**Background**

Kitchen makers who build cabinets with a wooden face frame need a concealed hinge with soft closing. It hangs an overlay door on the frame, is hidden when the door is shut, and is fitted by one person with a screwdriver. We expect to sell 2,000,000 a year. We are a cabinet hardware maker with presses and die casting, wire forming, cold heading, moulding, machining, heat treatment and plating. Rubber, fasteners, lubricants and special finishes come from regular suppliers.

**Goals**

- Carry a 5 kg door, 600 mm wide, on two hinges 600 mm apart.
- Open 105 ±3 degrees at every setting.
- Pull the door shut from 45 degrees, and hold it with at least 0.1 N m per hinge after friction.
- Brake at least the last 25 degrees. A door edge arriving at 0.3 m/s must not knock; a slam at 1.5 m/s must break nothing.
- Adjust the hung door by at least ±1.3 mm in height and in depth, and ±1.5 mm sideways.
- Last 50,000 cycles in kitchen steam.

**Constraints**

- Door: 16 to 21 mm thick, with a 35 mm bore at most 12.5 mm deep, 2.5 to 3 mm from the edge. Two 3.5 mm wood screws sit 45 mm apart, 9.5 mm behind the bore's centre.
- Frame: 19 mm thick. The hinge mounts on the edge that faces the opening, with 3.5 mm wood screws.
- Overlay: 12.7 ±1 mm at the middle setting.
- Gap between closed door and frame: at most 5 mm.
- The part on the frame may stand at most 14 mm into the opening, so that pull-out shelves pass.
- Mass: at most 60 g without wood screws.
- Factory cost: at most 0.90 US dollars.

**Design reasoning**

## What the door asks of one hinge

Each hinge carries half the weight, 25 N along the pivot. The overhang adds 50 N × 300 mm / 600 mm = 25 N across it, acting sideways when the door is shut and forwards or backwards when it stands open. These loads are small. The hard cases are the slam, the room in a 35 mm bore, and three adjustments within 14 mm of height.

## One pivot, and the gap it costs

| Choice | Option | Verdict |
|---|---|---|
| Swing | One pin | Taken: fewest pieces |
| | Four-bar linkage | Could draw the door closer, but adds two links and three pins; loses on cost |
| Damper | In the cup | Taken |
| | On top of the arm | Arm top is 8.0 mm above the frame; a 7.6 mm damper makes 15.6 mm, over the 14 |
| Plates | 1.2 mm steel sheet | Taken: three plates weigh about 25 g |
| | Die-cast zinc, 2 mm walls | About 35 g, which takes the hinge to about 62 g, over the 60 |
| Closing spring | Two coils beside the damper | Taken |
| | One coil under the damper | 6.8 + 7.6 = 14.4 mm, deeper than the bore |

The pin lies 6.2 mm inside the door's back face and 13.1 mm ahead of the frame, so the gap is 6.9 mm. At this pin depth I can't close it to 5 mm. With the bore 3 mm from the edge, the outer corner of a 19 mm door swings to 11.3 mm behind the pin at 105 degrees. A 5 mm gap would put the frame only 11.2 mm behind it. I keep the opening angle and miss the gap. To reach 5 mm the pin must sink at least 1.9 mm deeper, in a cup that uses the 12.5 mm bore, and the damper must lose about 2 mm of length, because the neck then swings that much further into the well. Whether it still brakes the last 25 degrees, and a 21 mm door clears the frame at every setting, has to be worked out; if not, it takes the four-bar linkage.

## Cup, arm and pin

The cup is 34.8 mm across and 11 mm deep, drawn from 0.8 mm steel. Its raised ears take the countersunk screws. A 3 mm pin crosses both walls.

The arm's neck dives into the cup and curls round the pin. Its end is 16.5 mm wide between walls 16.8 mm apart, so the door's weight goes straight into a wall, with 0.3 mm end play. At the neck's first bend, 15.4 mm from the pin, the cross load gives at most 25 N × 15.4 mm / (14.4 × 1.2² / 6 mm³) = 111 MPa, partway through the swing. The door's weight can add a twist of 3 × 25 N × 12.4 mm / (14.4 × 1.2² mm³) = 45 MPa, together √(111² + 3 × 45²) = 136 MPa. The closing springs add up to about 140 N mm / 3.46 mm³ = 40 MPa of bending. That takes the neck past the 140 MPa at which soft DC01 may yield, so it relies on the arm's case hardening. The neck meets the cup's front rim at 105 degrees, so no separate stop is needed.

## Closing springs under two steps

The well has a step on each side. The damper runs between the steps, and each coil lies under one, outside the well. The leg enters through a window and presses on a lobe beside the curl. The tail hooks over the sill of another window, bent 25 degrees past square so that it draws the spring in.

The wire is 1.6 mm on a 5.2 mm mean coil. At about 0.47 N m per spring, 32M/πd³ gives 1,170 MPa. At index 3.25 the curvature raises this about 1.3 times on the coil's inside, to 1,520 MPa. Whether the wire lasts 50,000 cycles at that has to be worked out; if not, the springs need more turns or a wider coil. I estimate that the springs pull the door in from about 50 degrees.

## A brake that grows as the door shuts

The neck pushes the damper cylinder back by up to about 4 mm, while its rod stands against the cup's rear wall. Oil squeezes past a 5.3 mm piston. The bore has 0.5 degrees of draft, which the mould core needs anyway. The gap at the piston's front edge shrinks from 0.085 to 0.05 mm a side, and flow goes with its cube, so the brake becomes four to five times stiffer.

On opening, a floating ring uncovers six ports and a spring returns the cylinder. The seal is behind the piston, away from the working pressure. It slides 0.3 mm against its own spring to make room for the entering rod.

I put the slam at 80 bar, still to be tested. That gives about 25 MPa in the cylinder's 1 mm wall. Acetal yields at about 60 MPa at room temperature, so it can take this for an instant, but not as a lasting load. The neck fares worse: 8 MPa × 22 mm² = 176 N pushes on it, at a mean lever of 4.1 mm / 0.56 rad = 7.3 mm if the damper picks up at 32 degrees. That bends it with about 1.3 N m, or 500 MPa where it narrows to 10.6 mm, far above soft DC01's yield.

## Three adjustments in 12 mm

The stack is base, middle plate and arm, nested so that its highest point, the side screw, stands 12.0 mm into the opening.

- **Height:** an eccentric with 1.5 mm throw slides the middle plate on the base.
- **Depth:** an eccentric with 1.6 mm throw slides the arm along guides.
- **Sideways:** an M5 screw tilts the arm 2.7 degrees either way about its rear feet. The pin is 34 mm from them, so it moves 34 × tan 2.7° = 1.6 mm. Stops at 3.4 degrees would give 2.0 mm, but the opening changes with the tilt and would overrun its 3 degrees by 0.4. Of the 3 degrees allowed on the opening, 0.3 are now left for the neck's stop, or 6.6 mm × tan 0.3° = 0.03 mm at the cup's rim; whether bends and pin play keep to that is to be tested.

Slotted holes with clamp screws would be simpler, but they let go of the door while it is being set. Here sprung sheet grips each cam. At the pin load the depth cam sees 25 N × 1.6 mm = 40 N mm; I estimate that its cone holds 70.

One wood screw, reached through the arm's window, fixes the base. Tabs 19.3 mm apart stop the base from turning on the frame.

## Materials and processes at two million a year

| Pieces | Material | Process | What it asks of the shape |
|---|---|---|---|
| Base, middle plate | DC01, 1.2 mm, nickel | Progressive die | Bend reliefs, open folds |
| Arm | DC01, 1.2 mm, nickel | Progressive die, then case hardened | Collar for the thread; hard lobes and cam seat |
| Cup | DC01, 0.8 mm, nickel | Drawn in stages, pierced | One thickness, round corners |
| Cams, side screw, pin | C10C, nickel | Cold headed | Soft tails for peening on cams and pin; rolled thread on the screw |
| Cover | C45, 0.4 mm, nickel | Stamped, hardened | Clips that spring |
| Closing springs | Spring steel, 1.6 mm | Coiled, stress relieved | Index 3.25 |
| Return and seal springs | Spring steel, 0.35 and 0.3 mm | Coiled | Closed ends |
| Cylinder, piston, valve ring, piston ring, seal seat, end cap | Acetal | Injection moulded | Draft, even walls |
| Rod | Stainless 304 | Headed, ground | Smooth where the seal runs |
| Lip seal | NBR | Pressed | Parting line away from the lips |

The cost limit decides that all three plates share one coil thickness and that the cup shares their grade. The lip seal, wood screws, silicone oil and grease are bought.

## Assembly

1. Mould the piston over the rod. Add the valve ring, weld on the piston ring, then thread on seal, seat and spring.
2. Put return spring, oil and rod group in the cylinder. A groove lets spare oil out until the seal is home. Weld the cap.
3. Lay the damper in the cup and clip the cover over it.
4. Lay the middle plate on the base, fold the lips over, fit the height cam and peen it.
5. Run the side screw into the arm, slide its neck into the middle plate's fork, fit the depth cam and peen it.
6. Bring cup and arm together and rivet the pin.
7. Thread in the closing springs and grease lobes and pin.

## Check against the brief

| Target | Verdict |
|---|---|
| Bore and screw pattern | Met: 34.8 mm cup, 11 mm deep; holes 45 mm apart, 9.5 mm behind centre |
| 19 mm frame | Met: 0.3 mm play between the tabs |
| Overlay 12.7 ±1 mm | Met: 12.8 to 13.3 mm over the bore's tolerance |
| Gap at most 5 mm | **Missed:** 6.9 mm; 5.3 mm with depth fully in |
| Opening 105 ±3° at every setting | **Missed at one end:** 102.3 and 107.7° at the side screw's limits, which is within the 3° if the neck's stop keeps to its 0.3°. But with depth fully in as well, a 21 mm door can touch the frame at about 100° |
| 5 kg door | **Missed:** a bump on the open door could break the arm's neck. Even without one, the neck relies on its case hardening, the adjusters' grip is an estimate, and the wood screws' hold is open; all three are to be tested |
| Self-closing from 45° | Estimated 50°; to be tested |
| Holding 0.1 N m | **Missed:** about 0.14 N m from the springs, but about 0.05 after friction and the damper's return spring. The springs must give 0.1 + 0.09 = 0.19 N m. More lever on the lobes won't do it alone: the springs then unwind further before the door is shut, and their wire can't be wound harder, so they need more turns too. Whether these fit the bore has to be worked out, and the neck is loaded more |
| Braking the last 25° | Estimated pick-up at 32°; to be tested |
| Quiet at 0.3 m/s, whole after 1.5 m/s | Quiet: to be tested; above about 0.5 m/s I expect a knock. Whole: not shown, as the slam puts about 500 MPa into the neck; the stronger neck must be sized for this too |
| Adjustment | Met: ±1.5 mm height, ±1.6 mm depth, ±1.6 mm sideways |
| 14 mm into the opening | Met: 12.0 mm, and about 12.1 with the side screw tilted to its limit |
| 60 g | Met as drawn: about 52 g from the volumes, which leaves 8 g for the changes below |
| 50,000 cycles, steam | Not shown: first the closing springs' fatigue is to be worked out, then the hinge tested |
| 0.90 dollars | Not shown: pieces, plating and assembly must be costed before release; served by the single pin, shared sheet and headed cams |

Weak spots, all still open:

- The damper's speed hangs on its gap. Going from 0.05 to 0.07 mm a side lets 2.7 times the oil through, so bore and piston must be gauged.
- The neck is a light stop. I estimate that two hinges begin to yield at about 5 N on the edge of an open 600 mm door. A bump could then break it and drop the door: before release the neck must be made many times stronger, and tested with the trade's overload for an open door. Whether flanges or thicker sheet give that strength, and still clear the cup's rim and the frame, has to be worked out. The wood screw, 10.6 mm behind the frame's front, must hold as well: those 5 N already pull it with 5 N × 590 mm / (2 × 10.6 mm) = 140 N.
- Nickel may craze where lips, studs and pin are closed after plating. If these places rust in the steam test, they need a sealing coat after closing.
- DC01 leaves less margin in the cup's draw than a deep-drawing grade. If the cup tears or thins too much in drawing trials, it must change to DC04.

Not yet in the model that follows:

- Stronger neck, deeper pin with a shorter damper, lobes with more lever and springs with more turns: no release without them.

design.py (build123d, millimetres) builds the pieces and their assembly, and ends with product, the parts list, where each made piece names the folder of its shop programs.

FILE: design.py
from math import asin, atan2, cos, degrees, hypot, radians, sin, tan

from build123d import *


OPENING, OVER_CLOSE = 105, 5  # off the cabinet it shuts a little further, until the damper bottoms
TILT = OPENING - 90

# Cup. Its origin is the middle of the door's bore, on the door's back face.
CUP_T, CUP_R, CUP_DEPTH = 0.8, 17.4, 11  # 0.2 under the standard 35 mm hinge bore
FLANGE_R, RIM_R, FLOOR_R = 18.8, 1.3, 1.2
SCREW_X, SCREW_Y = 22.5, 9.5  # standard 45 / 9.5 pattern for 3.5 mm wood screws
SCREW_D, SINK_D, SINK_FOOT = 4.3, 7.9, 4.8
EAR_X, EAR_Y, EAR_W, EAR_L, EAR_R, EAR_TOP, EAR_LIP = 22.3, 9.2, 12, 19, 3.5, 2.5, 0.3
WELL_FRONT, WELL_REAR, WELL_JOG = 8.4, 10.5, (-7, -4)  # inside half widths, and where one runs into the other
WELL_R, FLOOR = CUP_R - CUP_T, CUP_T - CUP_DEPTH
STEP_X, STEP_Y, STEP_Z, STEP_R = 5.85, 4.6, -3.3, 1.4  # the two steps over the spring coils
PIVOT_Y, PIVOT_Z, PIN_D, PIN_HOLE, PIN_HEAD_D, PIN_HEAD_H = -12.2, -6.2, 3, 3.1, 4.2, 0.6
WINDOW_X = STEP_X + 0.5
LEG_WINDOW = (-6, -7.9, 5.4, 8.2)  # y, z, length, height
CLIP_WINDOW = (9.7, -8.3, 3.4, 1)  # takes the cover's foot
HOOK_Y, HOOK_SILL, HOOK_W, HOOK_H = 7, -6.6, 2.6, 3.8  # the spring's tail lies on the sill of this window
HOOK_WINDOW = (HOOK_Y, HOOK_SILL + HOOK_H / 2, HOOK_W, HOOK_H)

# Closing springs. Lobes and pin are greased.
WIRE, LEG_X, LEG_REACH = 1.6, 7.45, 14
LEG_SLOPE, TIP_SLOPE, KINK_R = 55, 18, 2.4  # the flatter tip puts the lobes' dead centre at 77 degrees open
COIL_R, COIL_PITCH, COIL_TURNS, PRELOAD = 2.6, 1.65, 4, 30
HOOK_R, HOOK_L, HOOK_BACK = 2.4, 1.6, 25  # the hook is bent back past square, so the sill's inner edge draws the spring in under its step
COIL_Z = STEP_Z - CUP_T - COIL_R - WIRE / 2

# Arm. Arm and plates have their origin on the arm's top face, in the middle of its front edge.
SHEET, BEND_R = 1.2, 0.6
ARM_HALF, ARM_L, ARM_SIDE = 17.2, 28.5, 5.2
NECK_Y, NECK_ROOT, NECK_HALF, NECK_DROP = 1.7, 7.2, 5.3, 55
DIVE, DIVE_R = 60, 1.2  # the neck's slope down into the well
WINDOW = [(7.3, -6.6, 4), (-5.2, -6.6, 3.5), (-6.8, -10, 2), (-14.1, -10, 3), (-14.1, -21.8, 4), (-7.4, -21.8, 2), (-5.8, -17.9, 2), (7.3, -17.9, 4)]
SEAT_L, SEAT_W, SEAT_R, SEAT_DEPTH = 11.2, 9.25, 2, 0.6
FOOT_H, FOOT_HALF, FOOT_TIP, STOP_Y = 0.4, 1.2, 0.4, -5.2  # each side rocks on a foot beside the seat, and has a second as a stop
ARROWS, ARROW_L, ARROW_W, ARROW_DEPTH = [(-12, -24.7, 0), (10.6, -23.8, 90)], 5, 1.8, 0.2  # x, y and way of each cam's travel
CURL_R, CURL_HALF, CURL_LAND, CURL_ANGLE, THRUST_HALF = 1.6, 5.8, 1.8, 290, 8.25
LOBE_X, LOBE_W, LOBE_RISE, LOBE_ANGLE = 6.95, 1.9, 2.6, 165

# Adjusters: they move the door 1.6 mm either way in depth, 1.5 in height and 1.6 sideways. Sprung sheet grips each cam's setting:
# the depth cam's cone holds about 70 N mm against the door's 40, and the height slide 70 N or more against its 25.
DEPTH_X, DEPTH_Y, DEPTH_HEAD = -0.8, -23.2, 8.5  # stud and head of the depth cam
HEIGHT_X, HEIGHT_Y, HEIGHT_HEAD = -9.8, -16.2, 7.9
CAM_HEAD_H, CROSS_L, CROSS_W = 1.3, 4.3, 1.1  # cross recess for a no. 2 driver
RECESS_R, RECESS_POINT, RECESS_DEEP, RECESS_SHALLOW = 0.8, 0.5, 2, 1.5  # its wings have upright ends
DEPTH_THROW, DEPTH_BODY, DEPTH_STUD, DEPTH_SLOT, DEPTH_SLOT_L = 1.6, 6.55, 3.3, 6.8, 1.9
HEIGHT_THROW, HEIGHT_BODY, HEIGHT_STUD, HEIGHT_SLOT_L = 1.5, 6.15, 3.1, 3.2
WEDGE, WEDGE_DRAW, HEAD_GAP = 20, 0.1, 0.3  # a cone under the depth cam's head springs the arm's bridge down, and the arm tilts round it
FIT, PEEN_D, PEEN_H, PEEN_SINK = 0.05, 4.6, 0.7, 0.7
SIDE_Y, SIDE_D, SIDE_PITCH, SIDE_HEAD, SIDE_UNDER, SIDE_TOP, SIDE_SHOULDER = -2.65, 5, 0.8, 6.3, 2.2, 4, 5.6  # M5
SIDE_NECK, SIDE_FOOT, SIDE_FOOT_H, SIDE_RELIEF, COLLAR_H = 2.7, 4, 1, 3.8, 1.4  # the foot passes through the arm's thread
SIDE_TILT, NECK_CROWN, NECK_PLAY = 2.7, 12, 0.02  # the neck's flanks are crowned, so that it tilts in its fork without play

# Middle plate and base. All that faces the door stays outside the swing of its edge, with the bore up to 3 mm from that edge.
MIDDLE_Z = -ARM_SIDE - FOOT_H  # top faces
BASE_Z = MIDDLE_Z - SHEET
MIDDLE_WINDOW_Y, MIDDLE_WINDOW = -13.6, (11, 10.8, 4.5)
LAND_X, LAND_Y, LAND_W, LAND_L = 2.35, -5.8, 0.4, 4.4
BEAD_X, BEAD_Y, BEAD_L, BEAD_W, BEAD_H = 9.5, -9.2, 5.5, 1.2, 0.6  # flat on top
RIB_H, RIB_PROUD = 0.5, 0.05  # the base's ribs run in the beads and spring the middle plate up against lips and cam
MIDDLE_FRONT, MIDDLE_REAR, TONGUE_HALF, TONGUE_FRONT, TONGUE_REAR = -2.7, -24.2, 4.6, 0.2, -26.2
GUIDE_H, PAD_X, PAD_Y, FORK_W, FORK_END = 2.3, 12.4, -21, 2.8, -6.2  # the arm slides along the guides, with its feet on two pads
BASE_HALF, BASE_FRONT, BASE_REAR, MOUNT_Y, MOUNT_SLOT = 17.4, -2.6, -26.2, -12.9, (6.2, 5.4)
FRAME_Y, FRAME_W = -2.3, 19.3  # the tabs take the edge of a standard 3/4 inch face frame
TAB_X, TAB_W, TAB_L = 12.9, 2.8, 2
LIP_X, LIP_W, LIP_R, LIP_L = 8.3, 4, SHEET / 2, 1.5  # the lips are crimped down on the middle plate
FOOT_ROOM, PEEN_ROOM = -6.8, -20  # ends of the notches under side screw and depth cam

# Damper and cover, in the cup's coordinates. The cylinder is filled with silicone oil of 12,500 cSt.
BODY_W, BODY_H, BODY_R, NOSE_Y, NOSE_TOP, NOSE_SLOPE, NOSE_R = 7.6, 7.6, 2.7, -8.2, -5.2, 32, 0.6
RAIL_HALF, RAIL_Z, RAIL_T = 5.6, -6.6, 1.5
BODY_REAR, WING_HALF, WING_L = 11.2, 7.4, 1.8  # the wings stop on the steps
BORE_D, BORE_END, BORE_DRAFT, STROKE = 5.6, -4.8, 0.5, 4.1
MOUTH_D, LEAD_IN = 6, 15  # the mouth is wider than the seal's free lip
VENT_W, VENT_END = 0.8, 6.7  # air and spare oil pass the seal here until it is home; it is filled warm, with the rod pushed in
ROD_D, ROD_SEAT, ROD_HEAD_D, ROD_HEAD_H, ROD_LEAD = 1.5, 0.7, 2.2, 0.45, 0.2  # the piston is moulded over the rod's head, with most of its thickness ahead of it
# The gap round the piston is the throttle. It narrows along the drafted bore, so the brake grows as the door shuts; a slam swells it open.
PISTON_Y, PISTON_D, PISTON_H, BOSS_D, SPIGOT_D = 3.8, 5.3, 1.5, 2.4, 1.8
PORT_D, PORT_R, PORTS = 0.8, 1.85, 6  # the oil's way back
VALVE_D, VALVE_HOLE, RING_D, RING_T, RING_FLOAT = 4.9, 2.6, 4.8, 0.8, 0.35
SEAL_Y, SEAL_L, CAP_D, CAP_PLUG = 5.8, 1.5, 7.2, 0.8
WELD_GRIP = 0.2  # cap and piston ring are welded by shear joints
AXIS_Z, BOSS_H = FLOOR + BODY_H / 2, RING_T + RING_FLOAT
RETAINER_Y, SEAT_BACK = PISTON_Y - BOSS_H - RING_T, SEAL_Y + SEAL_L + RING_T
RETURN_SPRING = dict(wire=0.35, outer=4.8, active_coils=3.5, free_length=10.5, fitted_length=RETAINER_Y - BORE_END)
SEAL_SPRING = dict(wire=0.3, outer=4.8, active_coils=2.5, free_length=4.5, fitted_length=BODY_REAR - CAP_PLUG - SEAT_BACK)
COVER_T, COVER_R, COVER_Z, COVER_GAP, COVER_FRONT = 0.4, 0.6, -2, 0.2, 4.8
COVER_NOTCH_X, COVER_NOTCH_Y, COVER_LIP_W = 3, 5.5, 6.4
CLIP_X, CLIP_W, CLIP_FOOT = 9.8, 3, 0.5
CLIP_RELIEF = 0.5  # beside each clip


# Bent sheet is a list of steps: a bend is (angle, radius), positive upward; a flat is [length, half width at its end].
def bend_centre(step, t):
    return Pos(0, 0, step[1] if step[0] > 0 else -step[1] - t)


def walk(at, steps, t=SHEET):
    """The places along a strip whose top face leaves `at` along y."""
    places = [at]
    for step in steps:
        if isinstance(step, list):
            places.append(places[-1] * Pos(0, step[0]))
        else:
            places.append(places[-1] * bend_centre(step, t) * Rot(step[0], 0, 0) * bend_centre(step, t).inverse())
    return places


def strip(at, half, steps, t=SHEET):
    """The strip that runs on from the edge at `at`."""
    with BuildPart() as sheet:
        for place, step in zip(walk(at, steps, t), steps):
            if isinstance(step, list):
                with BuildSketch(place):
                    Polygon((-half, 0), (half, 0), (step[1], step[0]), (-step[1], step[0]), align=None)
                extrude(amount=-t)
                half = step[1]
            else:
                with BuildSketch(place * Pos(0, 0, -t / 2) * Rot(90, 0, 0)):
                    Rectangle(2 * half, t)
                centre = Plane(place * bend_centre(step, t))
                revolve(axis=Axis(centre.origin, centre.x_dir * step[0]), revolution_arc=abs(step[0]))
    return sheet.part


def rounded(corners):
    """A face from (x, y) or (x, y, radius) corners."""
    with BuildSketch() as shape:
        Polygon(*[c[:2] for c in corners], align=None)
        for x, y, r in (c for c in corners if len(c) > 2):
            fillet(shape.vertices().sort_by_distance((x, y, 0))[0], r)
    face = shape.face()
    return face if face.normal_at().Z > 0 else -face


def mirrored(corners):
    """A whole outline from its right half."""
    return corners + [(-c[0], *c[1:]) for c in corners[::-1]]


def turned(section):
    """A round piece about z from its (radius, z) corners."""
    with BuildPart() as piece:
        with BuildSketch(Plane.XZ):
            add(rounded(section))
        revolve(axis=Axis.Z)
    return piece.part


def washer(outer, inner, thickness):
    with BuildPart() as ring:
        with BuildSketch():
            Circle(outer / 2)
            Circle(inner / 2, mode=Mode.SUBTRACT)
        extrude(amount=thickness)
    return ring.part


def embossed(outline, top, places, length, width, corner, height):
    """A flat of sheet with flat-topped forms raised in it, or sunk if their height is negative."""
    with BuildPart() as flat:
        with BuildSketch(Plane.XY.offset(top)):
            add(rounded(outline))
        extrude(amount=-SHEET)
        levels, slope = (top, top - SHEET) if height > 0 else (top - SHEET, top), abs(height)
        for level, mode in zip(levels, (Mode.ADD, Mode.SUBTRACT)):
            for x, y in places:
                for z, spread in ((level, slope), (level + height, 0)):
                    with BuildSketch(Pos(x, y, z)):
                        RectangleRounded(length + 2 * spread, width + 2 * spread, corner + spread)
                loft(mode=mode)
    return flat.part


def well_plan():
    with BuildSketch() as plan:
        Circle(WELL_R)
        sides = [(WELL_FRONT, -CUP_R), (WELL_FRONT, WELL_JOG[0]), (WELL_REAR, WELL_JOG[1]), (WELL_REAR, CUP_R)]
        Polygon(*mirrored(sides), align=None, mode=Mode.INTERSECT)
        for start, end, radius in ((-CUP_R, PIVOT_Y, 1.5), (*WELL_JOG, 2.5), (SCREW_Y, CUP_R, 4)):
            fillet(plan.vertices().filter_by_position(Axis.Y, start - 0.1, end + 0.1), radius)
    return plan.sketch


def cup_form(below):
    """All that lies under the cup's top face (below = 0) or under its underside (below = CUP_T)."""
    top, ear_h = CUP_T - below, EAR_TOP - CUP_T
    with BuildPart() as well:
        with BuildSketch(Plane.XY.offset(top)):
            add(well_plan())
            if below:
                offset(amount=below)
        extrude(amount=-CUP_DEPTH)
        fillet(well.faces().sort_by(Axis.Z)[0].edges(), FLOOR_R + below)
        with BuildPart(mode=Mode.SUBTRACT) as steps:
            with Locations((STEP_X + 10, 0, STEP_Z - 10), (-STEP_X - 10, 0, STEP_Z - 10)):
                Box(20 - 2 * below, 2 * (STEP_Y - below), 20 - 2 * below)
            fillet(steps.edges(), STEP_R - below)
        fillet(well.edges(Select.NEW), 0.5 + below)
    with BuildPart() as form:
        with Locations((0, 0, top)):
            Box(90, 80, 20 + top, align=(Align.CENTER, Align.CENTER, Align.MAX))
        add(well.part, mode=Mode.SUBTRACT)
        fillet(form.faces().sort_by(Axis.Z)[-1].inner_wires()[0].edges(), RIM_R - below)
        with BuildSketch(Plane.XY.offset(top)):
            with Locations((EAR_X, EAR_Y), (-EAR_X, EAR_Y)):
                RectangleRounded(EAR_W - 2 * below, EAR_L - 2 * below, EAR_R - below)
        extrude(amount=ear_h)
        roots = form.edges().filter_by_position(Axis.Z, top - 0.01, top + 0.01).filter_by(lambda e: abs(abs(e.center().X) - EAR_X) < EAR_W / 2 + 1)
        fillet(roots, 0.2 + below)
        fillet(form.edges().group_by(Axis.Z)[-1], RIM_R - below)
        with Locations((SCREW_X, SCREW_Y, top + ear_h / 2), (-SCREW_X, SCREW_Y, top + ear_h / 2)):
            Cone(SINK_FOOT / 2 + 0.45 * below, SINK_D / 2 + 0.45 * below, ear_h, mode=Mode.SUBTRACT)
    return form.part


def make_cup():
    with BuildPart() as cup:
        add(cup_form(0))
        add(cup_form(CUP_T), mode=Mode.SUBTRACT)
        with BuildSketch():
            Circle(FLANGE_R)
            with Locations((0, EAR_Y)):
                RectangleRounded(2 * (EAR_X + EAR_LIP) + EAR_W, EAR_L + 2 * EAR_LIP, EAR_R + EAR_LIP)
            with Locations((SCREW_X, SCREW_Y), (-SCREW_X, SCREW_Y)):
                Circle(SCREW_D / 2, mode=Mode.SUBTRACT)
        extrude(amount=CUP_DEPTH + 1, both=True, mode=Mode.INTERSECT)
        for side in (1, -1):
            with BuildSketch(Plane.YZ.offset(side * WINDOW_X)):
                for y, z, length, height in (LEG_WINDOW, CLIP_WINDOW, HOOK_WINDOW):
                    with Locations((y, z)):
                        RectangleRounded(length, height, 0.4)
                with Locations((PIVOT_Y, PIVOT_Z)):
                    Circle(PIN_HOLE / 2)
            extrude(amount=side * WELL_REAR, mode=Mode.SUBTRACT)
    return cup.part


# The dive is so long that the open hinge stops with its neck on the cup's rim.
DIVE_L = (CUP_T - DIVE_R - PIVOT_Z - (CURL_R - DIVE_R) * cos(radians(DIVE))) / sin(radians(DIVE))
WAIST = LOBE_X - LOBE_W / 2 - SHEET
NECK = [(-NECK_DROP, BEND_R), [2.4, 6.6], (NECK_DROP - TILT, BEND_R), [3.4, NECK_HALF], [2, NECK_HALF], (-DIVE, DIVE_R),
        [0.8, WAIST], [DIVE_L - 0.8 - CURL_LAND, WAIST]]
LOBE = [[LOBE_RISE - CURL_LAND, LOBE_W / 2], (-LOBE_ANGLE, BEND_R), [0.3, LOBE_W / 2]]
CURL = [(-CURL_ANGLE, CURL_R)]
LAND = walk(Pos(0, NECK_Y), NECK)[-1]  # here the neck widens to fill the well, and carries curl and lobes
EYE = (LAND * Pos(0, CURL_LAND, -SHEET - CURL_R)).position
STACK = Pos(0, PIVOT_Y, PIVOT_Z) * Rot(TILT, 0, 0) * Pos(-EYE)  # arm and plates in the cup's coordinates
ARM_FLAT = ARM_HALF - SHEET - BEND_R
ARM_TOP = mirrored([(ARM_FLAT, -ARM_L), (ARM_FLAT, 0), (NECK_ROOT + 1.2, NECK_Y - 1, 2), (NECK_ROOT, NECK_Y)])
ARM_FLANGE = [(-90, BEND_R), [ARM_SIDE - SHEET - BEND_R - 1.5, ARM_L / 2], [1.5, ARM_L / 2 - 1]]
SIDE_TRAVEL = (SIDE_Y - DEPTH_Y) * tan(radians(SIDE_TILT))
STOP_H = FOOT_H + SHEET - (STOP_Y - DEPTH_Y) * tan(radians(SIDE_TILT))  # it meets the base at the end of the side screw's travel
SEAT = (SEAT_L, SEAT_W, SEAT_R, -SEAT_DEPTH)
FEET = [(DEPTH_Y, [[FOOT_H, FOOT_TIP]]), (STOP_Y, [[STOP_H, FOOT_TIP]])]


def make_arm():
    with BuildPart() as arm:
        add(embossed(ARM_TOP, 0, [(0, DEPTH_Y)], *SEAT))
        with Locations((0, SIDE_Y, -SHEET - COLLAR_H / 2)):
            Cylinder((SIDE_D + SHEET) / 2, COLLAR_H)
        with BuildSketch():
            add(rounded(WINDOW))
            with Locations((0, SIDE_Y)):
                Circle(SIDE_D / 2)
            with Locations((0, DEPTH_Y)):
                SlotCenterToCenter(DEPTH_SLOT_L, DEPTH_SLOT)
        extrude(amount=-ARM_SIDE, mode=Mode.SUBTRACT)
        with BuildSketch():
            tip, barb, wide = ARROW_L / 2, ARROW_L / 4, ARROW_W / 2
            half = [(barb, -wide / 2), (barb, -wide), (tip, 0), (barb, wide), (barb, wide / 2)]
            with Locations(*[Pos(x, y) * Rot(0, 0, way) for x, y, way in ARROWS]):
                add(rounded(mirrored(half)))
        extrude(amount=-ARROW_DEPTH, mode=Mode.SUBTRACT)
        add(strip(Pos(0, NECK_Y), NECK_ROOT, NECK))
        add(strip(LAND, THRUST_HALF, [[CURL_LAND, THRUST_HALF]]))
        add(strip(LAND * Pos(0, CURL_LAND), CURL_HALF, CURL))
        for side in (1, -1):
            add(strip(Pos(side * ARM_FLAT, -ARM_L / 2) * Rot(0, 0, -90 * side), ARM_L / 2, ARM_FLANGE))
            add(strip(LAND * Pos(side * LOBE_X, 0) * Rot(0, 0, 180), LOBE_W / 2, LOBE))
            for y, foot in FEET:
                add(strip(walk(Pos(side * ARM_FLAT, y) * Rot(0, 0, -90 * side), ARM_FLANGE)[-1], FOOT_HALF, foot))
    return arm.part


GUIDE_REAR = PAD_Y + SHEET
GUIDE_FLAT, GUIDE_Y, GUIDE_HALF = ARM_FLAT - SHEET - 0.1, (MIDDLE_FRONT + GUIDE_REAR) / 2, (MIDDLE_FRONT - GUIDE_REAR) / 2
GUIDE = [(90, BEND_R), [GUIDE_H - BEND_R, GUIDE_HALF]]
MIDDLE_OUTLINE = mirrored([
    (TONGUE_HALF, TONGUE_REAR, 1), (TONGUE_HALF, MIDDLE_REAR, 0.6), (PAD_X, MIDDLE_REAR, 0.6), (PAD_X, TONGUE_REAR, 0.6),
    (ARM_HALF, TONGUE_REAR, 0.6), (ARM_HALF, PAD_Y, 0.6), (GUIDE_FLAT - BEND_R, PAD_Y, 0.6), (GUIDE_FLAT - BEND_R, GUIDE_REAR, 0.5),
    (GUIDE_FLAT, GUIDE_REAR), (GUIDE_FLAT, MIDDLE_FRONT), (TONGUE_HALF, MIDDLE_FRONT, 0.6), (TONGUE_HALF, TONGUE_FRONT, 1.5),
    (FORK_W / 2, TONGUE_FRONT, 0.3), (FORK_W / 2, FORK_END, 1.3)])
BEADS, BEAD = [(BEAD_X, BEAD_Y), (-BEAD_X, BEAD_Y)], (BEAD_L, BEAD_W, BEAD_W / 2 - 0.1, BEAD_H)

RIB = (BEAD_L - 2 * HEIGHT_THROW, BEAD_W + 2 * (BEAD_H - RIB_H + RIB_PROUD), BEAD_W / 2, RIB_H)


def make_middle_plate():
    with BuildPart() as plate:
        add(embossed(MIDDLE_OUTLINE, MIDDLE_Z, BEADS, *BEAD))
        with BuildSketch(Plane.XY.offset(MIDDLE_Z)):
            with Locations((0, MIDDLE_WINDOW_Y)):
                RectangleRounded(*MIDDLE_WINDOW)
            with Locations((HEIGHT_X, HEIGHT_Y)):
                SlotCenterToCenter(HEIGHT_SLOT_L, HEIGHT_BODY + FIT, rotation=90)
            with Locations((DEPTH_X, DEPTH_Y)):
                Circle((DEPTH_STUD + FIT) / 2)
        extrude(amount=-SHEET, mode=Mode.SUBTRACT)
        with Locations((LAND_X, LAND_Y, MIDDLE_Z), (-LAND_X, LAND_Y, MIDDLE_Z)):
            Box(LAND_W, LAND_L, 2 * ARROW_DEPTH, mode=Mode.SUBTRACT)
        for side in (1, -1):
            add(strip(Pos(side * GUIDE_FLAT, GUIDE_Y, MIDDLE_Z) * Rot(0, 0, -90 * side), GUIDE_HALF, GUIDE))
    return plate.part


TAB = [(-90, BEND_R), [TAB_L - BEND_R, TAB_W / 2]]
TAB_ROOTS = (FRAME_Y - BEND_R, FRAME_Y - FRAME_W + BEND_R)

LIP_ROOTS = (BASE_FRONT, MIDDLE_REAR + MIDDLE_FRONT - BASE_FRONT)


def base_edge(notch, lip_y, tab_y, relief, edge):
    """The front or rear edge from the middle outward: notch, lip, relief, frame tab, relief, corner."""
    a, b, c, d = LIP_X - LIP_W / 2, LIP_X + LIP_W / 2, TAB_X - TAB_W / 2, TAB_X + TAB_W / 2
    return [(a, notch, 1.5), (a, lip_y), (b, lip_y), (b, relief, 0.55), (c, relief, 0.55), (c, tab_y), (d, tab_y),
            (d, relief, 0.55), (d + SHEET, relief, 0.55), (d + SHEET, edge, 0.6), (BASE_HALF, edge, 0.6)]


BASE_OUTLINE = mirrored(base_edge(PEEN_ROOM, LIP_ROOTS[1], TAB_ROOTS[1], TAB_ROOTS[1] + SHEET, BASE_REAR)
                        + base_edge(FOOT_ROOM, LIP_ROOTS[0], TAB_ROOTS[0], TAB_ROOTS[0] - SHEET, BASE_FRONT)[::-1])


def lip(angle):
    """A lip of the base, folded so far over the middle plate."""
    return [(angle, LIP_R), [LIP_L + radians(180 - angle) * (LIP_R + SHEET / 2), LIP_W / 2]]


def make_base_plate(lip_angle=180):
    with BuildPart() as base:
        add(embossed(BASE_OUTLINE, BASE_Z, BEADS, *RIB))
        with BuildSketch(Pos(0, MOUNT_Y, BASE_Z)):
            SlotOverall(*MOUNT_SLOT)
        extrude(amount=-SHEET, mode=Mode.SUBTRACT)
        with Locations(Pos(HEIGHT_X, HEIGHT_Y, BASE_Z - SHEET) * Rot(180, 0, 0)):
            CounterSinkHole((HEIGHT_STUD + FIT) / 2, (HEIGHT_STUD + FIT) / 2 + PEEN_SINK, counter_sink_angle=90)
        for side in (1, -1):
            for turn, lip_y, tab_y in zip((0, 180), LIP_ROOTS, TAB_ROOTS):
                add(strip(Pos(side * LIP_X, lip_y, BASE_Z) * Rot(0, 0, turn), LIP_W / 2, lip(lip_angle)))
                add(strip(Pos(side * TAB_X, tab_y, BASE_Z) * Rot(0, 0, turn), TAB_W / 2, TAB))
    return base.part


def cross():
    """The outline of a cross recess."""
    a, b = CROSS_L / 2, CROSS_W / 2
    quarter = [(a, -b), (a, b), (b + 0.4, b), (b, b + 0.4)]
    return [(x * c - y * s, x * s + y * c) for c, s in ((1, 0), (0, 1), (-1, 0), (0, -1)) for x, y in quarter]


def head_section(d, under, top, recess):
    """From the point of the recess, over the head, to its lower rim."""
    return [(0, top - recess - RECESS_POINT), (RECESS_R, top - recess), (RECESS_R, top), (d / 2, top, 0.4), (d / 2, under, 0.15)]


def recessed(section):
    """A round piece with the cross sunk in its head."""
    floor, top = section[1][1], section[2][1]
    with BuildPart() as piece:
        add(turned(section))
        with BuildSketch(Plane.XY.offset(top)):
            Polygon(*cross(), align=None)
        extrude(amount=floor - top, mode=Mode.SUBTRACT)
    return piece.part


def eccentric(section, throw, stud):
    """Head and body stand on z = 0; the stud hangs off centre."""
    with BuildPart() as cam:
        add(recessed(section + [(0, 0)]))
        with Locations((-throw, 0)):
            add(turned([(0, 0), (stud[0][0], 0), *stud, (0, stud[-1][1])]))
    return cam.part


WEDGE_SLOPE, DEPTH_UNDER = tan(radians(WEDGE)), -MIDDLE_Z - SEAT_DEPTH + HEAD_GAP
WEDGE_R = DEPTH_SLOT / 2 + (HEAD_GAP + WEDGE_DRAW) * WEDGE_SLOPE
DEPTH_SECTION = head_section(DEPTH_HEAD, DEPTH_UNDER, DEPTH_UNDER + CAM_HEAD_H, RECESS_DEEP) + [
    (WEDGE_R, DEPTH_UNDER), (DEPTH_BODY / 2, DEPTH_UNDER - (WEDGE_R - DEPTH_BODY / 2) / WEDGE_SLOPE), (DEPTH_BODY / 2, 0)]
HEIGHT_SECTION = head_section(HEIGHT_HEAD, SHEET, SHEET + CAM_HEAD_H, RECESS_SHALLOW) + [(HEIGHT_BODY / 2, SHEET), (HEIGHT_BODY / 2, 0)]


def make_depth_cam(peened=True):
    """Its shoulder and its peened stud grip the middle plate, and its cone the arm."""
    r, foot = DEPTH_STUD / 2, PEEN_D / 2
    stud = [(r, -SHEET), (foot, -SHEET), (foot, -SHEET - PEEN_H, 0.2)] if peened else [(r, -SHEET - PEEN_H * (foot / r) ** 2)]
    return eccentric(DEPTH_SECTION, DEPTH_THROW, stud)


def make_height_cam(peened=True):
    """Its stud is peened flush into the base, and draws its head down on the middle plate."""
    r, flare = HEIGHT_STUD / 2, PEEN_SINK + FIT / 2
    stud = [(r, flare - SHEET), (r + flare, -SHEET)] if peened else [(r, -SHEET - 0.4)]
    return eccentric(HEIGHT_SECTION, HEIGHT_THROW, stud)


NECK_TOP, NECK_BOTTOM, SIDE_TIP = MIDDLE_Z + NECK_PLAY / 2, BASE_Z - NECK_PLAY / 2, BASE_Z - SIDE_FOOT_H
SIDE_HEAD_SECTION = head_section(SIDE_HEAD, SIDE_UNDER, SIDE_TOP, RECESS_DEEP) + [(SIDE_SHOULDER / 2, SIDE_UNDER), (SIDE_SHOULDER / 2, SIDE_TRAVEL)]
THREAD_TOP = SIDE_TRAVEL - SIDE_PITCH


def crown(d):
    """How far a flank of the side screw's neck has fallen away at this diameter."""
    return (d - SIDE_NECK) / 2 * tan(radians(NECK_CROWN))


def make_side_screw():
    """Its shoulder lands on the arm at the end of its travel."""
    r, relief, neck, foot = SIDE_D / 2, SIDE_RELIEF / 2, SIDE_NECK / 2, SIDE_FOOT / 2
    return recessed(SIDE_HEAD_SECTION + [
        (relief, SIDE_TRAVEL), (relief, THREAD_TOP), (r, THREAD_TOP), (r, NECK_TOP + crown(SIDE_D)), (neck, NECK_TOP),
        (neck, NECK_BOTTOM), (foot, NECK_BOTTOM - crown(SIDE_FOOT)), (foot, SIDE_TIP, 0.2), (0, SIDE_TIP)])


PIN_GRIP = 2 * (WELL_FRONT + CUP_T)


def pin_section(riveted):
    r, head = PIN_D / 2, PIN_HEAD_D / 2
    tail = [(r, -PIN_GRIP), (head, -PIN_GRIP), (head, -PIN_GRIP - PIN_HEAD_H, 0.3)] if riveted else [(r, -PIN_GRIP - PIN_HEAD_H * (head / r) ** 2, 0.3)]
    return [(0, PIN_HEAD_H), (head, PIN_HEAD_H, 0.3), (head, 0), (r, 0), *tail, (0, tail[-1][1])]


def make_pivot_pin(riveted=True):
    return turned(pin_section(riveted))


def slant(angle):
    """The way forward and up at this slope."""
    return Vector(0, -cos(radians(angle)), sin(radians(angle)))


# The leg's tip lies on the lobe; its steep part leaves the coil's underside, and so does the tail.
LOBE_AT = (STACK * LAND * Pos(0, CURL_LAND - LOBE_RISE, -SHEET - BEND_R)).position - Vector(0, 0, COIL_Z)
KINK = LEG_SLOPE - TIP_SLOPE
TIP_OFFSET = LOBE_AT.dot(slant(TIP_SLOPE + 90)) + BEND_R + SHEET + WIRE / 2
LEG_L = (TIP_OFFSET - KINK_R + (COIL_R + KINK_R) * cos(radians(KINK))) / sin(radians(KINK))
TIP_L = LEG_REACH - LEG_L * cos(radians(KINK)) - (COIL_R + KINK_R) * sin(radians(KINK))
HOOK_RISE = HOOK_SILL + WIRE / 2 - COIL_Z
TAIL_SLOPE = degrees(atan2(HOOK_RISE, HOOK_Y) + asin(COIL_R / hypot(HOOK_Y, HOOK_RISE)))
COIL_ANGLE = 360 * COIL_TURNS + LEG_SLOPE + TAIL_SLOPE
HOOK_REACH = LEG_X + COIL_PITCH * COIL_ANGLE / 360 - HOOK_R - WELL_REAR  # from the centre of its bend to the sill's inner edge
HOOK_DEPTH = HOOK_R / cos(radians(HOOK_BACK)) - HOOK_REACH * tan(radians(HOOK_BACK))
TAIL_L = HOOK_Y * cos(radians(TAIL_SLOPE)) + HOOK_RISE * sin(radians(TAIL_SLOPE)) - HOOK_DEPTH
LEG_TIP = Vector(LEG_X, 0, COIL_Z) + slant(TIP_SLOPE) * LEG_REACH + slant(TIP_SLOPE + 90) * TIP_OFFSET


def make_right_spring():
    """The leg presses on a lobe, the coil bears under a step, and the tail hooks in the cup's wall."""
    tip, leg, tail, inward = slant(TIP_SLOPE), slant(LEG_SLOPE), slant(180 - TAIL_SLOPE), Vector(-1, 0, 0)
    axis = Plane((LEG_X, 0, COIL_Z), x_dir=slant(LEG_SLOPE - 90), z_dir=(1, 0, 0))
    coil = axis * Edge.make_helix(COIL_PITCH, COIL_PITCH * COIL_ANGLE / 360, COIL_R)
    first, last = coil @ 0, coil @ 1
    with BuildPart() as spring:
        with BuildLine() as path:
            Line(LEG_TIP, LEG_TIP - tip * TIP_L)
            TangentArc(LEG_TIP - tip * TIP_L, first + leg * LEG_L, tangent=-tip)
            Line(first + leg * LEG_L, first + leg)
            Spline(first + leg, first, tangents=(-leg, coil % 0))
            add(coil)
            Spline(last, last + tail, tangents=(coil % 1, tail))
            Line(last + tail, last + tail * TAIL_L)
            centre, back = last + tail * TAIL_L + inward * HOOK_R, radians(HOOK_BACK)
            hook = TangentArc(last + tail * TAIL_L, centre + (tail * cos(back) + inward * sin(back)) * HOOK_R, tangent=tail)
            Line(hook @ 1, hook @ 1 + (hook % 1) * HOOK_L)
        with BuildSketch(Plane(LEG_TIP, z_dir=tip)):
            Circle(WIRE / 2)
        sweep(path=path.wire())
    return spring.part


def make_left_spring():
    return mirror(make_right_spring(), Plane.YZ)


COVER_LIP_X = COVER_NOTCH_X + COVER_LIP_W / 2
COVER_LIP = [(-90, COVER_R), [COVER_T, COVER_LIP_W / 2]]
CLIP_ROOT, CLIP_Y, CLIP_SOLE = CLIP_X - COVER_R - COVER_T, CLIP_WINDOW[0], CLIP_WINDOW[1] + CLIP_WINDOW[3] / 2 - COVER_GAP - COVER_T
CLIP = [(-90, COVER_R), [COVER_Z - CLIP_SOLE - 2 * (COVER_R + COVER_T), CLIP_W / 2], (90, COVER_R), [CLIP_FOOT, CLIP_W / 2]]


def cover_face():
    with BuildSketch() as face:
        add(well_plan())
        offset(amount=-COVER_GAP)
        rear = [(COVER_NOTCH_X, COVER_NOTCH_Y, 0.5), (COVER_NOTCH_X, COVER_FRONT), (CUP_R, COVER_FRONT), (CUP_R, CUP_R)]
        add(rounded(mirrored(rear)), mode=Mode.INTERSECT)
        with Locations((CLIP_ROOT + 2, CLIP_Y), (-CLIP_ROOT - 2, CLIP_Y)):
            Rectangle(4, CLIP_W + 2 * CLIP_RELIEF, mode=Mode.SUBTRACT)
    return face.face()


def make_cover():
    with BuildPart() as cover:
        with BuildSketch(Plane.XY.offset(COVER_Z)):
            add(cover_face())
        extrude(amount=-COVER_T)
        for side in (1, -1):
            add(strip(Pos(side * COVER_LIP_X, COVER_FRONT, COVER_Z) * Rot(0, 0, 180), COVER_LIP_W / 2, COVER_LIP, COVER_T))
            add(strip(Pos(side * CLIP_ROOT, CLIP_Y, COVER_Z) * Rot(0, 0, -90 * side), CLIP_W / 2, CLIP, COVER_T))
    return cover.part


def bore():
    """The drafted bore with its mouth, lead-in and vent groove."""
    mouth, plug = (Plane((0, y, AXIS_Z), x_dir=(1, 0, 0), z_dir=(0, -1, 0)) for y in (BODY_REAR, BODY_REAR - CAP_PLUG))
    with BuildPart() as room:
        for start, d, length, taper in ((mouth, BORE_D, BODY_REAR - BORE_END, BORE_DRAFT), (mouth, MOUTH_D, CAP_PLUG, 0), (plug, MOUTH_D, 1, LEAD_IN)):
            with BuildSketch(start):
                Circle(d / 2)
            extrude(amount=length, taper=taper)
        with BuildSketch(mouth), Locations((0, (MOUTH_D - VENT_W) / 2 - 0.02)):
            Circle(VENT_W / 2)
        extrude(amount=BODY_REAR - VENT_END)
    return room.part


def make_damper_cylinder():
    side, top = BODY_W / 2, FLOOR + BODY_H
    nose = Plane((0, NOSE_TOP, top), z_dir=(0, cos(radians(NOSE_SLOPE)), -sin(radians(NOSE_SLOPE))))
    with BuildPart() as body:
        with BuildSketch(Plane.XZ.offset(-BODY_REAR)):
            add(rounded(mirrored([(side, FLOOR, 1.6), (side, RAIL_Z - RAIL_T, 0.4), (WING_HALF, RAIL_Z - RAIL_T),
                                  (WING_HALF, RAIL_Z), (side, RAIL_Z, 0.4), (side, top, BODY_R)])))
        extrude(amount=BODY_REAR - NOSE_Y + BODY_H)
        split(bisect_by=nose)
        fillet(body.faces().filter_by(nose)[0].edges(), NOSE_R)
        with BuildSketch(Plane.XY.offset(FLOOR)):
            add(rounded(mirrored([(RAIL_HALF, NOSE_Y, 1.2), (RAIL_HALF, STEP_Y, 0.3), (WING_HALF + 1, STEP_Y), (WING_HALF + 1, STEP_Y + WING_L),
                                  (RAIL_HALF, STEP_Y + WING_L, 0.4), (RAIL_HALF, BODY_REAR, 0.5)])))
        extrude(amount=BODY_H + 1, both=True, mode=Mode.INTERSECT)
        add(bore(), mode=Mode.SUBTRACT)
    return body.part


ROD_Y = PISTON_Y + PISTON_H - ROD_SEAT
ROD_L = WELL_R - ROD_Y  # its end bears on the cup's rear wall


def rod_section(d=ROD_D):
    r, head = d / 2, ROD_HEAD_D / 2
    return [(0, 0), (head, 0, 0.15), (head, ROD_HEAD_H, 0.15), (r, ROD_HEAD_H), (r, ROD_L - ROD_LEAD / tan(radians(LEAD_IN))), (r - ROD_LEAD, ROD_L), (0, ROD_L)]


def make_rod():
    return turned(rod_section())


ROD_IN_PISTON = Pos(0, 0, ROD_Y - PISTON_Y)


def make_piston():
    """The valve ring shuts its ports as the door closes, and lifts off them as it opens."""
    end = -BOSS_H - RING_T
    with BuildPart() as piston:
        add(turned([(0, end), (SPIGOT_D / 2, end), (SPIGOT_D / 2, -BOSS_H), (BOSS_D / 2, -BOSS_H), (BOSS_D / 2, 0), (PISTON_D / 2, 0),
                    (PISTON_D / 2, PISTON_H), (0, PISTON_H)]))
        with BuildSketch(), PolarLocations(PORT_R, PORTS, start_angle=180 / PORTS):
            Circle(PORT_D / 2)
        extrude(amount=PISTON_H, mode=Mode.SUBTRACT)
        add(ROD_IN_PISTON * make_rod(), mode=Mode.SUBTRACT)
    return piston.part


def make_valve_ring():
    return washer(VALVE_D, VALVE_HOLE, RING_T)


def make_piston_ring():
    a, b = (SPIGOT_D - WELD_GRIP) / 2, RING_D / 2
    return turned([(a, 0), (b, 0), (b, RING_T), (a + WELD_GRIP, RING_T), (a, RING_T - WELD_GRIP)])


def make_lip_seal():
    """Drawn free: its lips are squeezed onto rod and bore."""
    a, b = ROD_D / 2, BORE_D / 2 - 0.04
    return turned([(a - 0.1, 0), (a + 0.6, 0), (a + 0.85, 0.6), (b - 0.85, 0.6), (b - 0.6, 0), (b + 0.15, 0),
                   (b + 0.15, 0.5), (b, SEAL_L), (a, SEAL_L), (a - 0.1, 0.5)])


def make_seal_seat():
    return washer(BORE_D - 0.3, ROD_D + 0.2, RING_T)


def make_end_cap():
    a, b = ROD_D / 2 + 0.1, (MOUTH_D + WELD_GRIP) / 2
    return turned([(a, -CAP_PLUG), (b - WELD_GRIP, -CAP_PLUG), (b, WELD_GRIP - CAP_PLUG), (b, 0), (CAP_D / 2, 0), (CAP_D / 2, RING_T), (a, RING_T)])


def coil_spring(spring):
    return washer(spring["outer"], spring["outer"] - 2 * spring["wire"], spring["fitted_length"])


def make_return_spring():
    return coil_spring(RETURN_SPRING)


def make_seal_spring():
    return coil_spring(SEAL_SPRING)


if __name__ == "__main__":
    CUP = Pos(0, 0, 12)
    PLATES = CUP * STACK

    def on_rod(y):
        return CUP * Pos(0, y, AXIS_Z) * Rot(-90, 0, 0)

    assembly = Compound(children=[
        PLATES * make_base_plate(),  # Base plate-1
        PLATES * make_middle_plate(),  # Middle plate-1
        PLATES * make_arm(),  # Arm-1
        PLATES * Pos(HEIGHT_X, HEIGHT_Y - HEIGHT_THROW, BASE_Z) * Rot(0, 0, -90) * make_height_cam(),  # Height cam-1
        PLATES * Pos(DEPTH_X + DEPTH_THROW, DEPTH_Y, MIDDLE_Z) * make_depth_cam(),  # Depth cam-1
        PLATES * Pos(0, SIDE_Y) * Rot(0, 0, 12) * make_side_screw(),  # Side screw-1
        CUP * make_cup(),  # Cup-1
        CUP * Pos(-PIN_GRIP / 2, PIVOT_Y, PIVOT_Z) * Rot(0, -90, 0) * make_pivot_pin(),  # Pivot pin-1
        CUP * make_right_spring(),  # Right spring-1
        CUP * make_left_spring(),  # Left spring-1
        CUP * make_cover(),  # Cover-1
        CUP * make_damper_cylinder(),  # Damper cylinder-1
        on_rod(BORE_END) * make_return_spring(),  # Return spring-1
        on_rod(RETAINER_Y) * make_piston_ring(),  # Piston ring-1
        on_rod(PISTON_Y - RING_T) * make_valve_ring(),  # Valve ring-1
        on_rod(PISTON_Y) * make_piston(),  # Piston-1
        on_rod(ROD_Y) * make_rod(),  # Rod-1
        on_rod(SEAL_Y) * make_lip_seal(),  # Lip seal-1
        on_rod(SEAL_Y + SEAL_L) * make_seal_seat(),  # Seal seat-1
        on_rod(SEAT_BACK) * make_seal_spring(),  # Seal spring-1
        on_rod(BODY_REAR) * make_end_cap(),  # End cap-1
    ])

    def at(frame, x=0, y=0, z=0):
        return list((frame * Pos(x, y, z)).position)

    def made(name, material, finish, **words):
        return {name: {"folder": name.lower().replace(" ", "_"), "material": material, "finish": finish, **words}}

    def joint(name, kind, on, place, axis, moves=None, **words):
        return {"name": name, "type": kind, "on": on, "moves": moves or name, "at": place, "axis": axis, **words}

    def put(copies, way, travel):
        return [{"put": [copy], "from": way, "travel": travel} for copy in copies]

    ACROSS, BACK, UP = [1, 0, 0], [0, 1, 0], [0, 0, 1]
    ALONG, NORMAL = list(Plane(PLATES).y_dir), list(Plane(PLATES).z_dir)
    STEEL = "steel DC01"
    HEADING, ACETAL, LAVENDER = "cold-heading steel C10C", "acetal (POM)", "#b4b8d4 plastic"
    HANDS = (("Right", 1), ("Left", -1))
    TILT_Z = DEPTH_SLOT / 2 * WEDGE_SLOPE - SEAT_DEPTH  # the middle of the cone's contact
    SIDE_TURN = 360 * SIDE_TRAVEL / SIDE_PITCH
    SEAL_TRAVEL = STROKE * ROD_D**2 / (BORE_D**2 - ROD_D**2)  # makes room for the entering rod
    product = {
        "name": "Soft-close face-frame cabinet hinge",
        "yearly": 2000000,
        "pieces": {
            **made("Base plate", STEEL, "nickel", set=True),
            **made("Middle plate", STEEL, "nickel"),
            **made("Arm", STEEL, "nickel"),
            **made("Height cam", HEADING, "nickel", set=True),
            **made("Depth cam", HEADING, "nickel", set=True),
            **made("Side screw", HEADING, "nickel"),
            **made("Cup", STEEL, "nickel"),
            **made("Pivot pin", HEADING, "nickel", set=True),
            **made("Right spring", "spring steel", "blackened steel", flexible=True),
            **made("Left spring", "spring steel", "blackened steel", flexible=True),
            **made("Cover", "steel C45", "nickel"),
            **made("Damper cylinder", ACETAL, LAVENDER),
            **made("Return spring", "spring steel", "steel"),
            **made("Piston ring", ACETAL, "white plastic"),
            **made("Valve ring", ACETAL, "black plastic"),
            **made("Piston", ACETAL, "white plastic"),
            **made("Rod", "stainless steel 304", "stainless steel"),
            **made("Lip seal", "rubber NBR", "black rubber"),
            **made("Seal seat", ACETAL, "white plastic"),
            **made("Seal spring", "spring steel", "steel"),
            **made("End cap", ACETAL, LAVENDER),
        },

        "bodies": {
            "base": ["Base plate-1"], "height cam": ["Height cam-1"], "middle": ["Middle plate-1"], "depth cam": ["Depth cam-1"],
            "arm": ["Arm-1"], "side screw": ["Side screw-1"], "Right leg": ["Right spring-1"], "Left leg": ["Left spring-1"],
            "cup": ["Cup-1", "Pivot pin-1", "Cover-1", "Rod-1", "Piston-1", "Piston ring-1", "Return spring-1"],
            "damper": ["Damper cylinder-1", "End cap-1", "Seal spring-1"], "valve": ["Valve ring-1"], "seal": ["Lip seal-1", "Seal seat-1"],
        },
        "joins": [["Pivot pin-1", "Cup-1", "stake"], ["Cover-1", "Cup-1", "snap"], ["Piston-1", "Rod-1", "overmould"],
                  ["Piston ring-1", "Piston-1", "weld"], ["End cap-1", "Damper cylinder-1", "weld"]],
        "joints": [
            joint("door", "hinge", "arm", at(CUP, 0, PIVOT_Y, PIVOT_Z), ACROSS, "cup", range=[0, OPENING + OVER_CLOSE], holds_by=["Right spring-1", "Arm-1"]),
            *[joint(f"{hand} leg", "hinge", "cup", at(CUP, side * WELL_FRONT, 0, COIL_Z), [-1, 0, 0], range=[-15, 3], flexes=f"{hand} spring-1") for hand, side in HANDS],
            joint("damper", "slide", "cup", at(on_rod(0)), BACK, range=[0, STROKE]),
            joint("valve", "slide", "cup", at(on_rod(PISTON_Y)), BACK, range=[-RING_FLOAT, 0], holds_by="load"),
            joint("seal", "slide", "damper", at(on_rod(SEAL_Y)), BACK, range=[0, SEAL_TRAVEL], holds_by="load"),
            joint("height cam", "hinge", "base", at(PLATES, HEIGHT_X, HEIGHT_Y, BASE_Z), NORMAL, holds_by=["Height cam-1", "Base plate-1"]),
            joint("height", "slide", "base", at(PLATES, 0, MOUNT_Y, BASE_Z), ACROSS, "middle", range=[-HEIGHT_THROW, HEIGHT_THROW]),
            joint("depth cam", "hinge", "middle", at(PLATES, DEPTH_X, DEPTH_Y, MIDDLE_Z), NORMAL, range=[-95, 95], holds_by=["Depth cam-1", "Middle plate-1"]),
            joint("arm", "turn-slide", "middle", at(PLATES, 0, DEPTH_Y, TILT_Z), ALONG, about=ACROSS, range={"slide": [-DEPTH_THROW, DEPTH_THROW], "turn": [-SIDE_TILT, SIDE_TILT]}),
            joint("side screw", "screw", "arm", at(PLATES, 0, SIDE_Y), NORMAL, pitch=SIDE_PITCH, range=[-SIDE_TURN, SIDE_TURN]),
        ],
        "loops": [
            {"between": ["middle", "height cam"], "type": "slot", "at": at(PLATES, HEIGHT_X, HEIGHT_Y - HEIGHT_THROW, MIDDLE_Z - SHEET / 2), "axis": NORMAL, "along": ALONG},
            {"between": ["arm", "depth cam"], "type": "slot", "at": at(PLATES, DEPTH_X + DEPTH_THROW, DEPTH_Y, TILT_Z), "axis": NORMAL, "along": ACROSS},
            {"between": ["middle", "side screw"], "type": "slot", "at": at(PLATES, 0, SIDE_Y, MIDDLE_Z - SHEET / 2), "axis": ACROSS, "along": ALONG},
        ],
        "stops": [{"joint": "door", "at": 0, "between": ["Arm-1", "Cup-1"]},
                  {"joint": "side screw", "at": -SIDE_TURN, "between": ["Side screw-1", "Arm-1"]},
                  {"joint": "side screw", "at": SIDE_TURN, "between": ["Arm-1", "Base plate-1"]},
                  {"joint": "damper", "at": 0, "between": ["Damper cylinder-1", "Cup-1"]},
                  {"joint": "damper", "at": STROKE, "between": ["End cap-1", "Cup-1"]}],
        "followers": [{"joint": "damper", "between": ["Damper cylinder-1", "Arm-1"], "toward": -1},
                      *[{"joint": f"{hand} leg", "between": [f"{hand} spring-1", "Arm-1"], "toward": -1} for hand, _ in HANDS]],
        "springs": [{"copy": "Return spring-1", "from": ["damper", at(on_rod(BORE_END))], "to": ["cup", at(on_rod(RETAINER_Y))]},
                    {"copy": "Seal spring-1", "from": ["seal", at(on_rod(SEAT_BACK))], "to": ["damper", at(on_rod(BODY_REAR - CAP_PLUG))]}],
        "order": [
            # Rod and piston leave the mould as one, and the cylinder is filled with oil before it is capped
            {"group": "piston rod", "steps": [{"put": ["Rod-1"]}, *put(["Piston-1", "Valve ring-1", "Piston ring-1"], [0, -1, 0], 5),
                                              *put(["Lip seal-1", "Seal seat-1", "Seal spring-1"], BACK, 15)]},
            {"group": "damper", "steps": [{"put": ["Damper cylinder-1"]}, *put(["Return spring-1", "@piston rod", "End cap-1"], BACK, 20)]},
            {"group": "cup", "steps": [{"put": ["Cup-1"]}, *put(["@damper", "Cover-1"], UP, 15)]},
            {"group": "arm", "steps": [{"put": ["Arm-1"]}, *put(["Side screw-1"], NORMAL, 15)]},
            {"put": ["Base plate-1"]},
            *put(["Middle plate-1", "Height cam-1"], NORMAL, 20),
            {"put": ["@arm"], "path": [[6 * v for v in ALONG], [20 * v for v in NORMAL]]},  # the screw's neck slides into its fork
            *put(["Depth cam-1"], NORMAL, 20),
            *put(["@cup"], [0, 0, -1], 20),
            *put(["Pivot pin-1"], [-1, 0, 0], 25),
            # A gripper holds each spring wound, threads its leg through the window, and swings it in until the hook stands on its sill.
            *[{"put": [f"{hand} spring-1"], "from": [0.4 * side, 0.65, -0.85], "travel": 20,
               "turn": {"at": at(CUP, side * LEG_X, WELL_JOG[0], -4.8), "axis": [-0.3, -0.45 * side, -side], "angle": 36}} for hand, side in HANDS],
        ],
        "show": [{"move": {"door": 70}, "seconds": 0.8},
                 {"move": {"door": OPENING, "seal": 0.9 * SEAL_TRAVEL}, "seconds": 1.8},
                 {"move": {"door": 0, "seal": 0, "valve": -RING_FLOAT}, "seconds": 1.4},
                 {"move": {"depth cam": 90, "height cam": 90, "valve": 0}, "seconds": 0.8},
                 {"move": {"depth cam": 0, "height cam": 0, "side screw": -360}, "seconds": 0.8},
                 {"move": {"side screw": 0}, "seconds": 0.6}],
        "carries": [{"on": ["Cup-1"], "newtons": 25, "way": ACROSS}],  # half of a 5 kg door
        "spec": {"size": [57, 72, None], "grams": 44, "mates": [["Cup-1", "holes 45"]],
                 "loads": [*[{"on": "Pivot pin-1", "newtons": 25, "way": way} for way in (ALONG, NORMAL)],  # the door's overhang, open and shut
                           {"in": "Damper cylinder-1", "bar": 80}],  # the peak of a door slammed at 1.5 m/s
                 "work": [{"drive": "door", "by": "hand", "out": "damper", "travel": STROKE},
                          {"drive": "depth cam", "by": "hand", "out": "arm.slide", "travel": 2 * DEPTH_THROW},
                          {"drive": "height cam", "by": "hand", "out": "height", "travel": 2 * HEIGHT_THROW},
                          {"drive": "side screw", "by": "hand", "out": "arm.turn", "travel": 2 * SIDE_TILT}]},
        "stands": False,
        "mounted": ["Base plate-1"],
    }
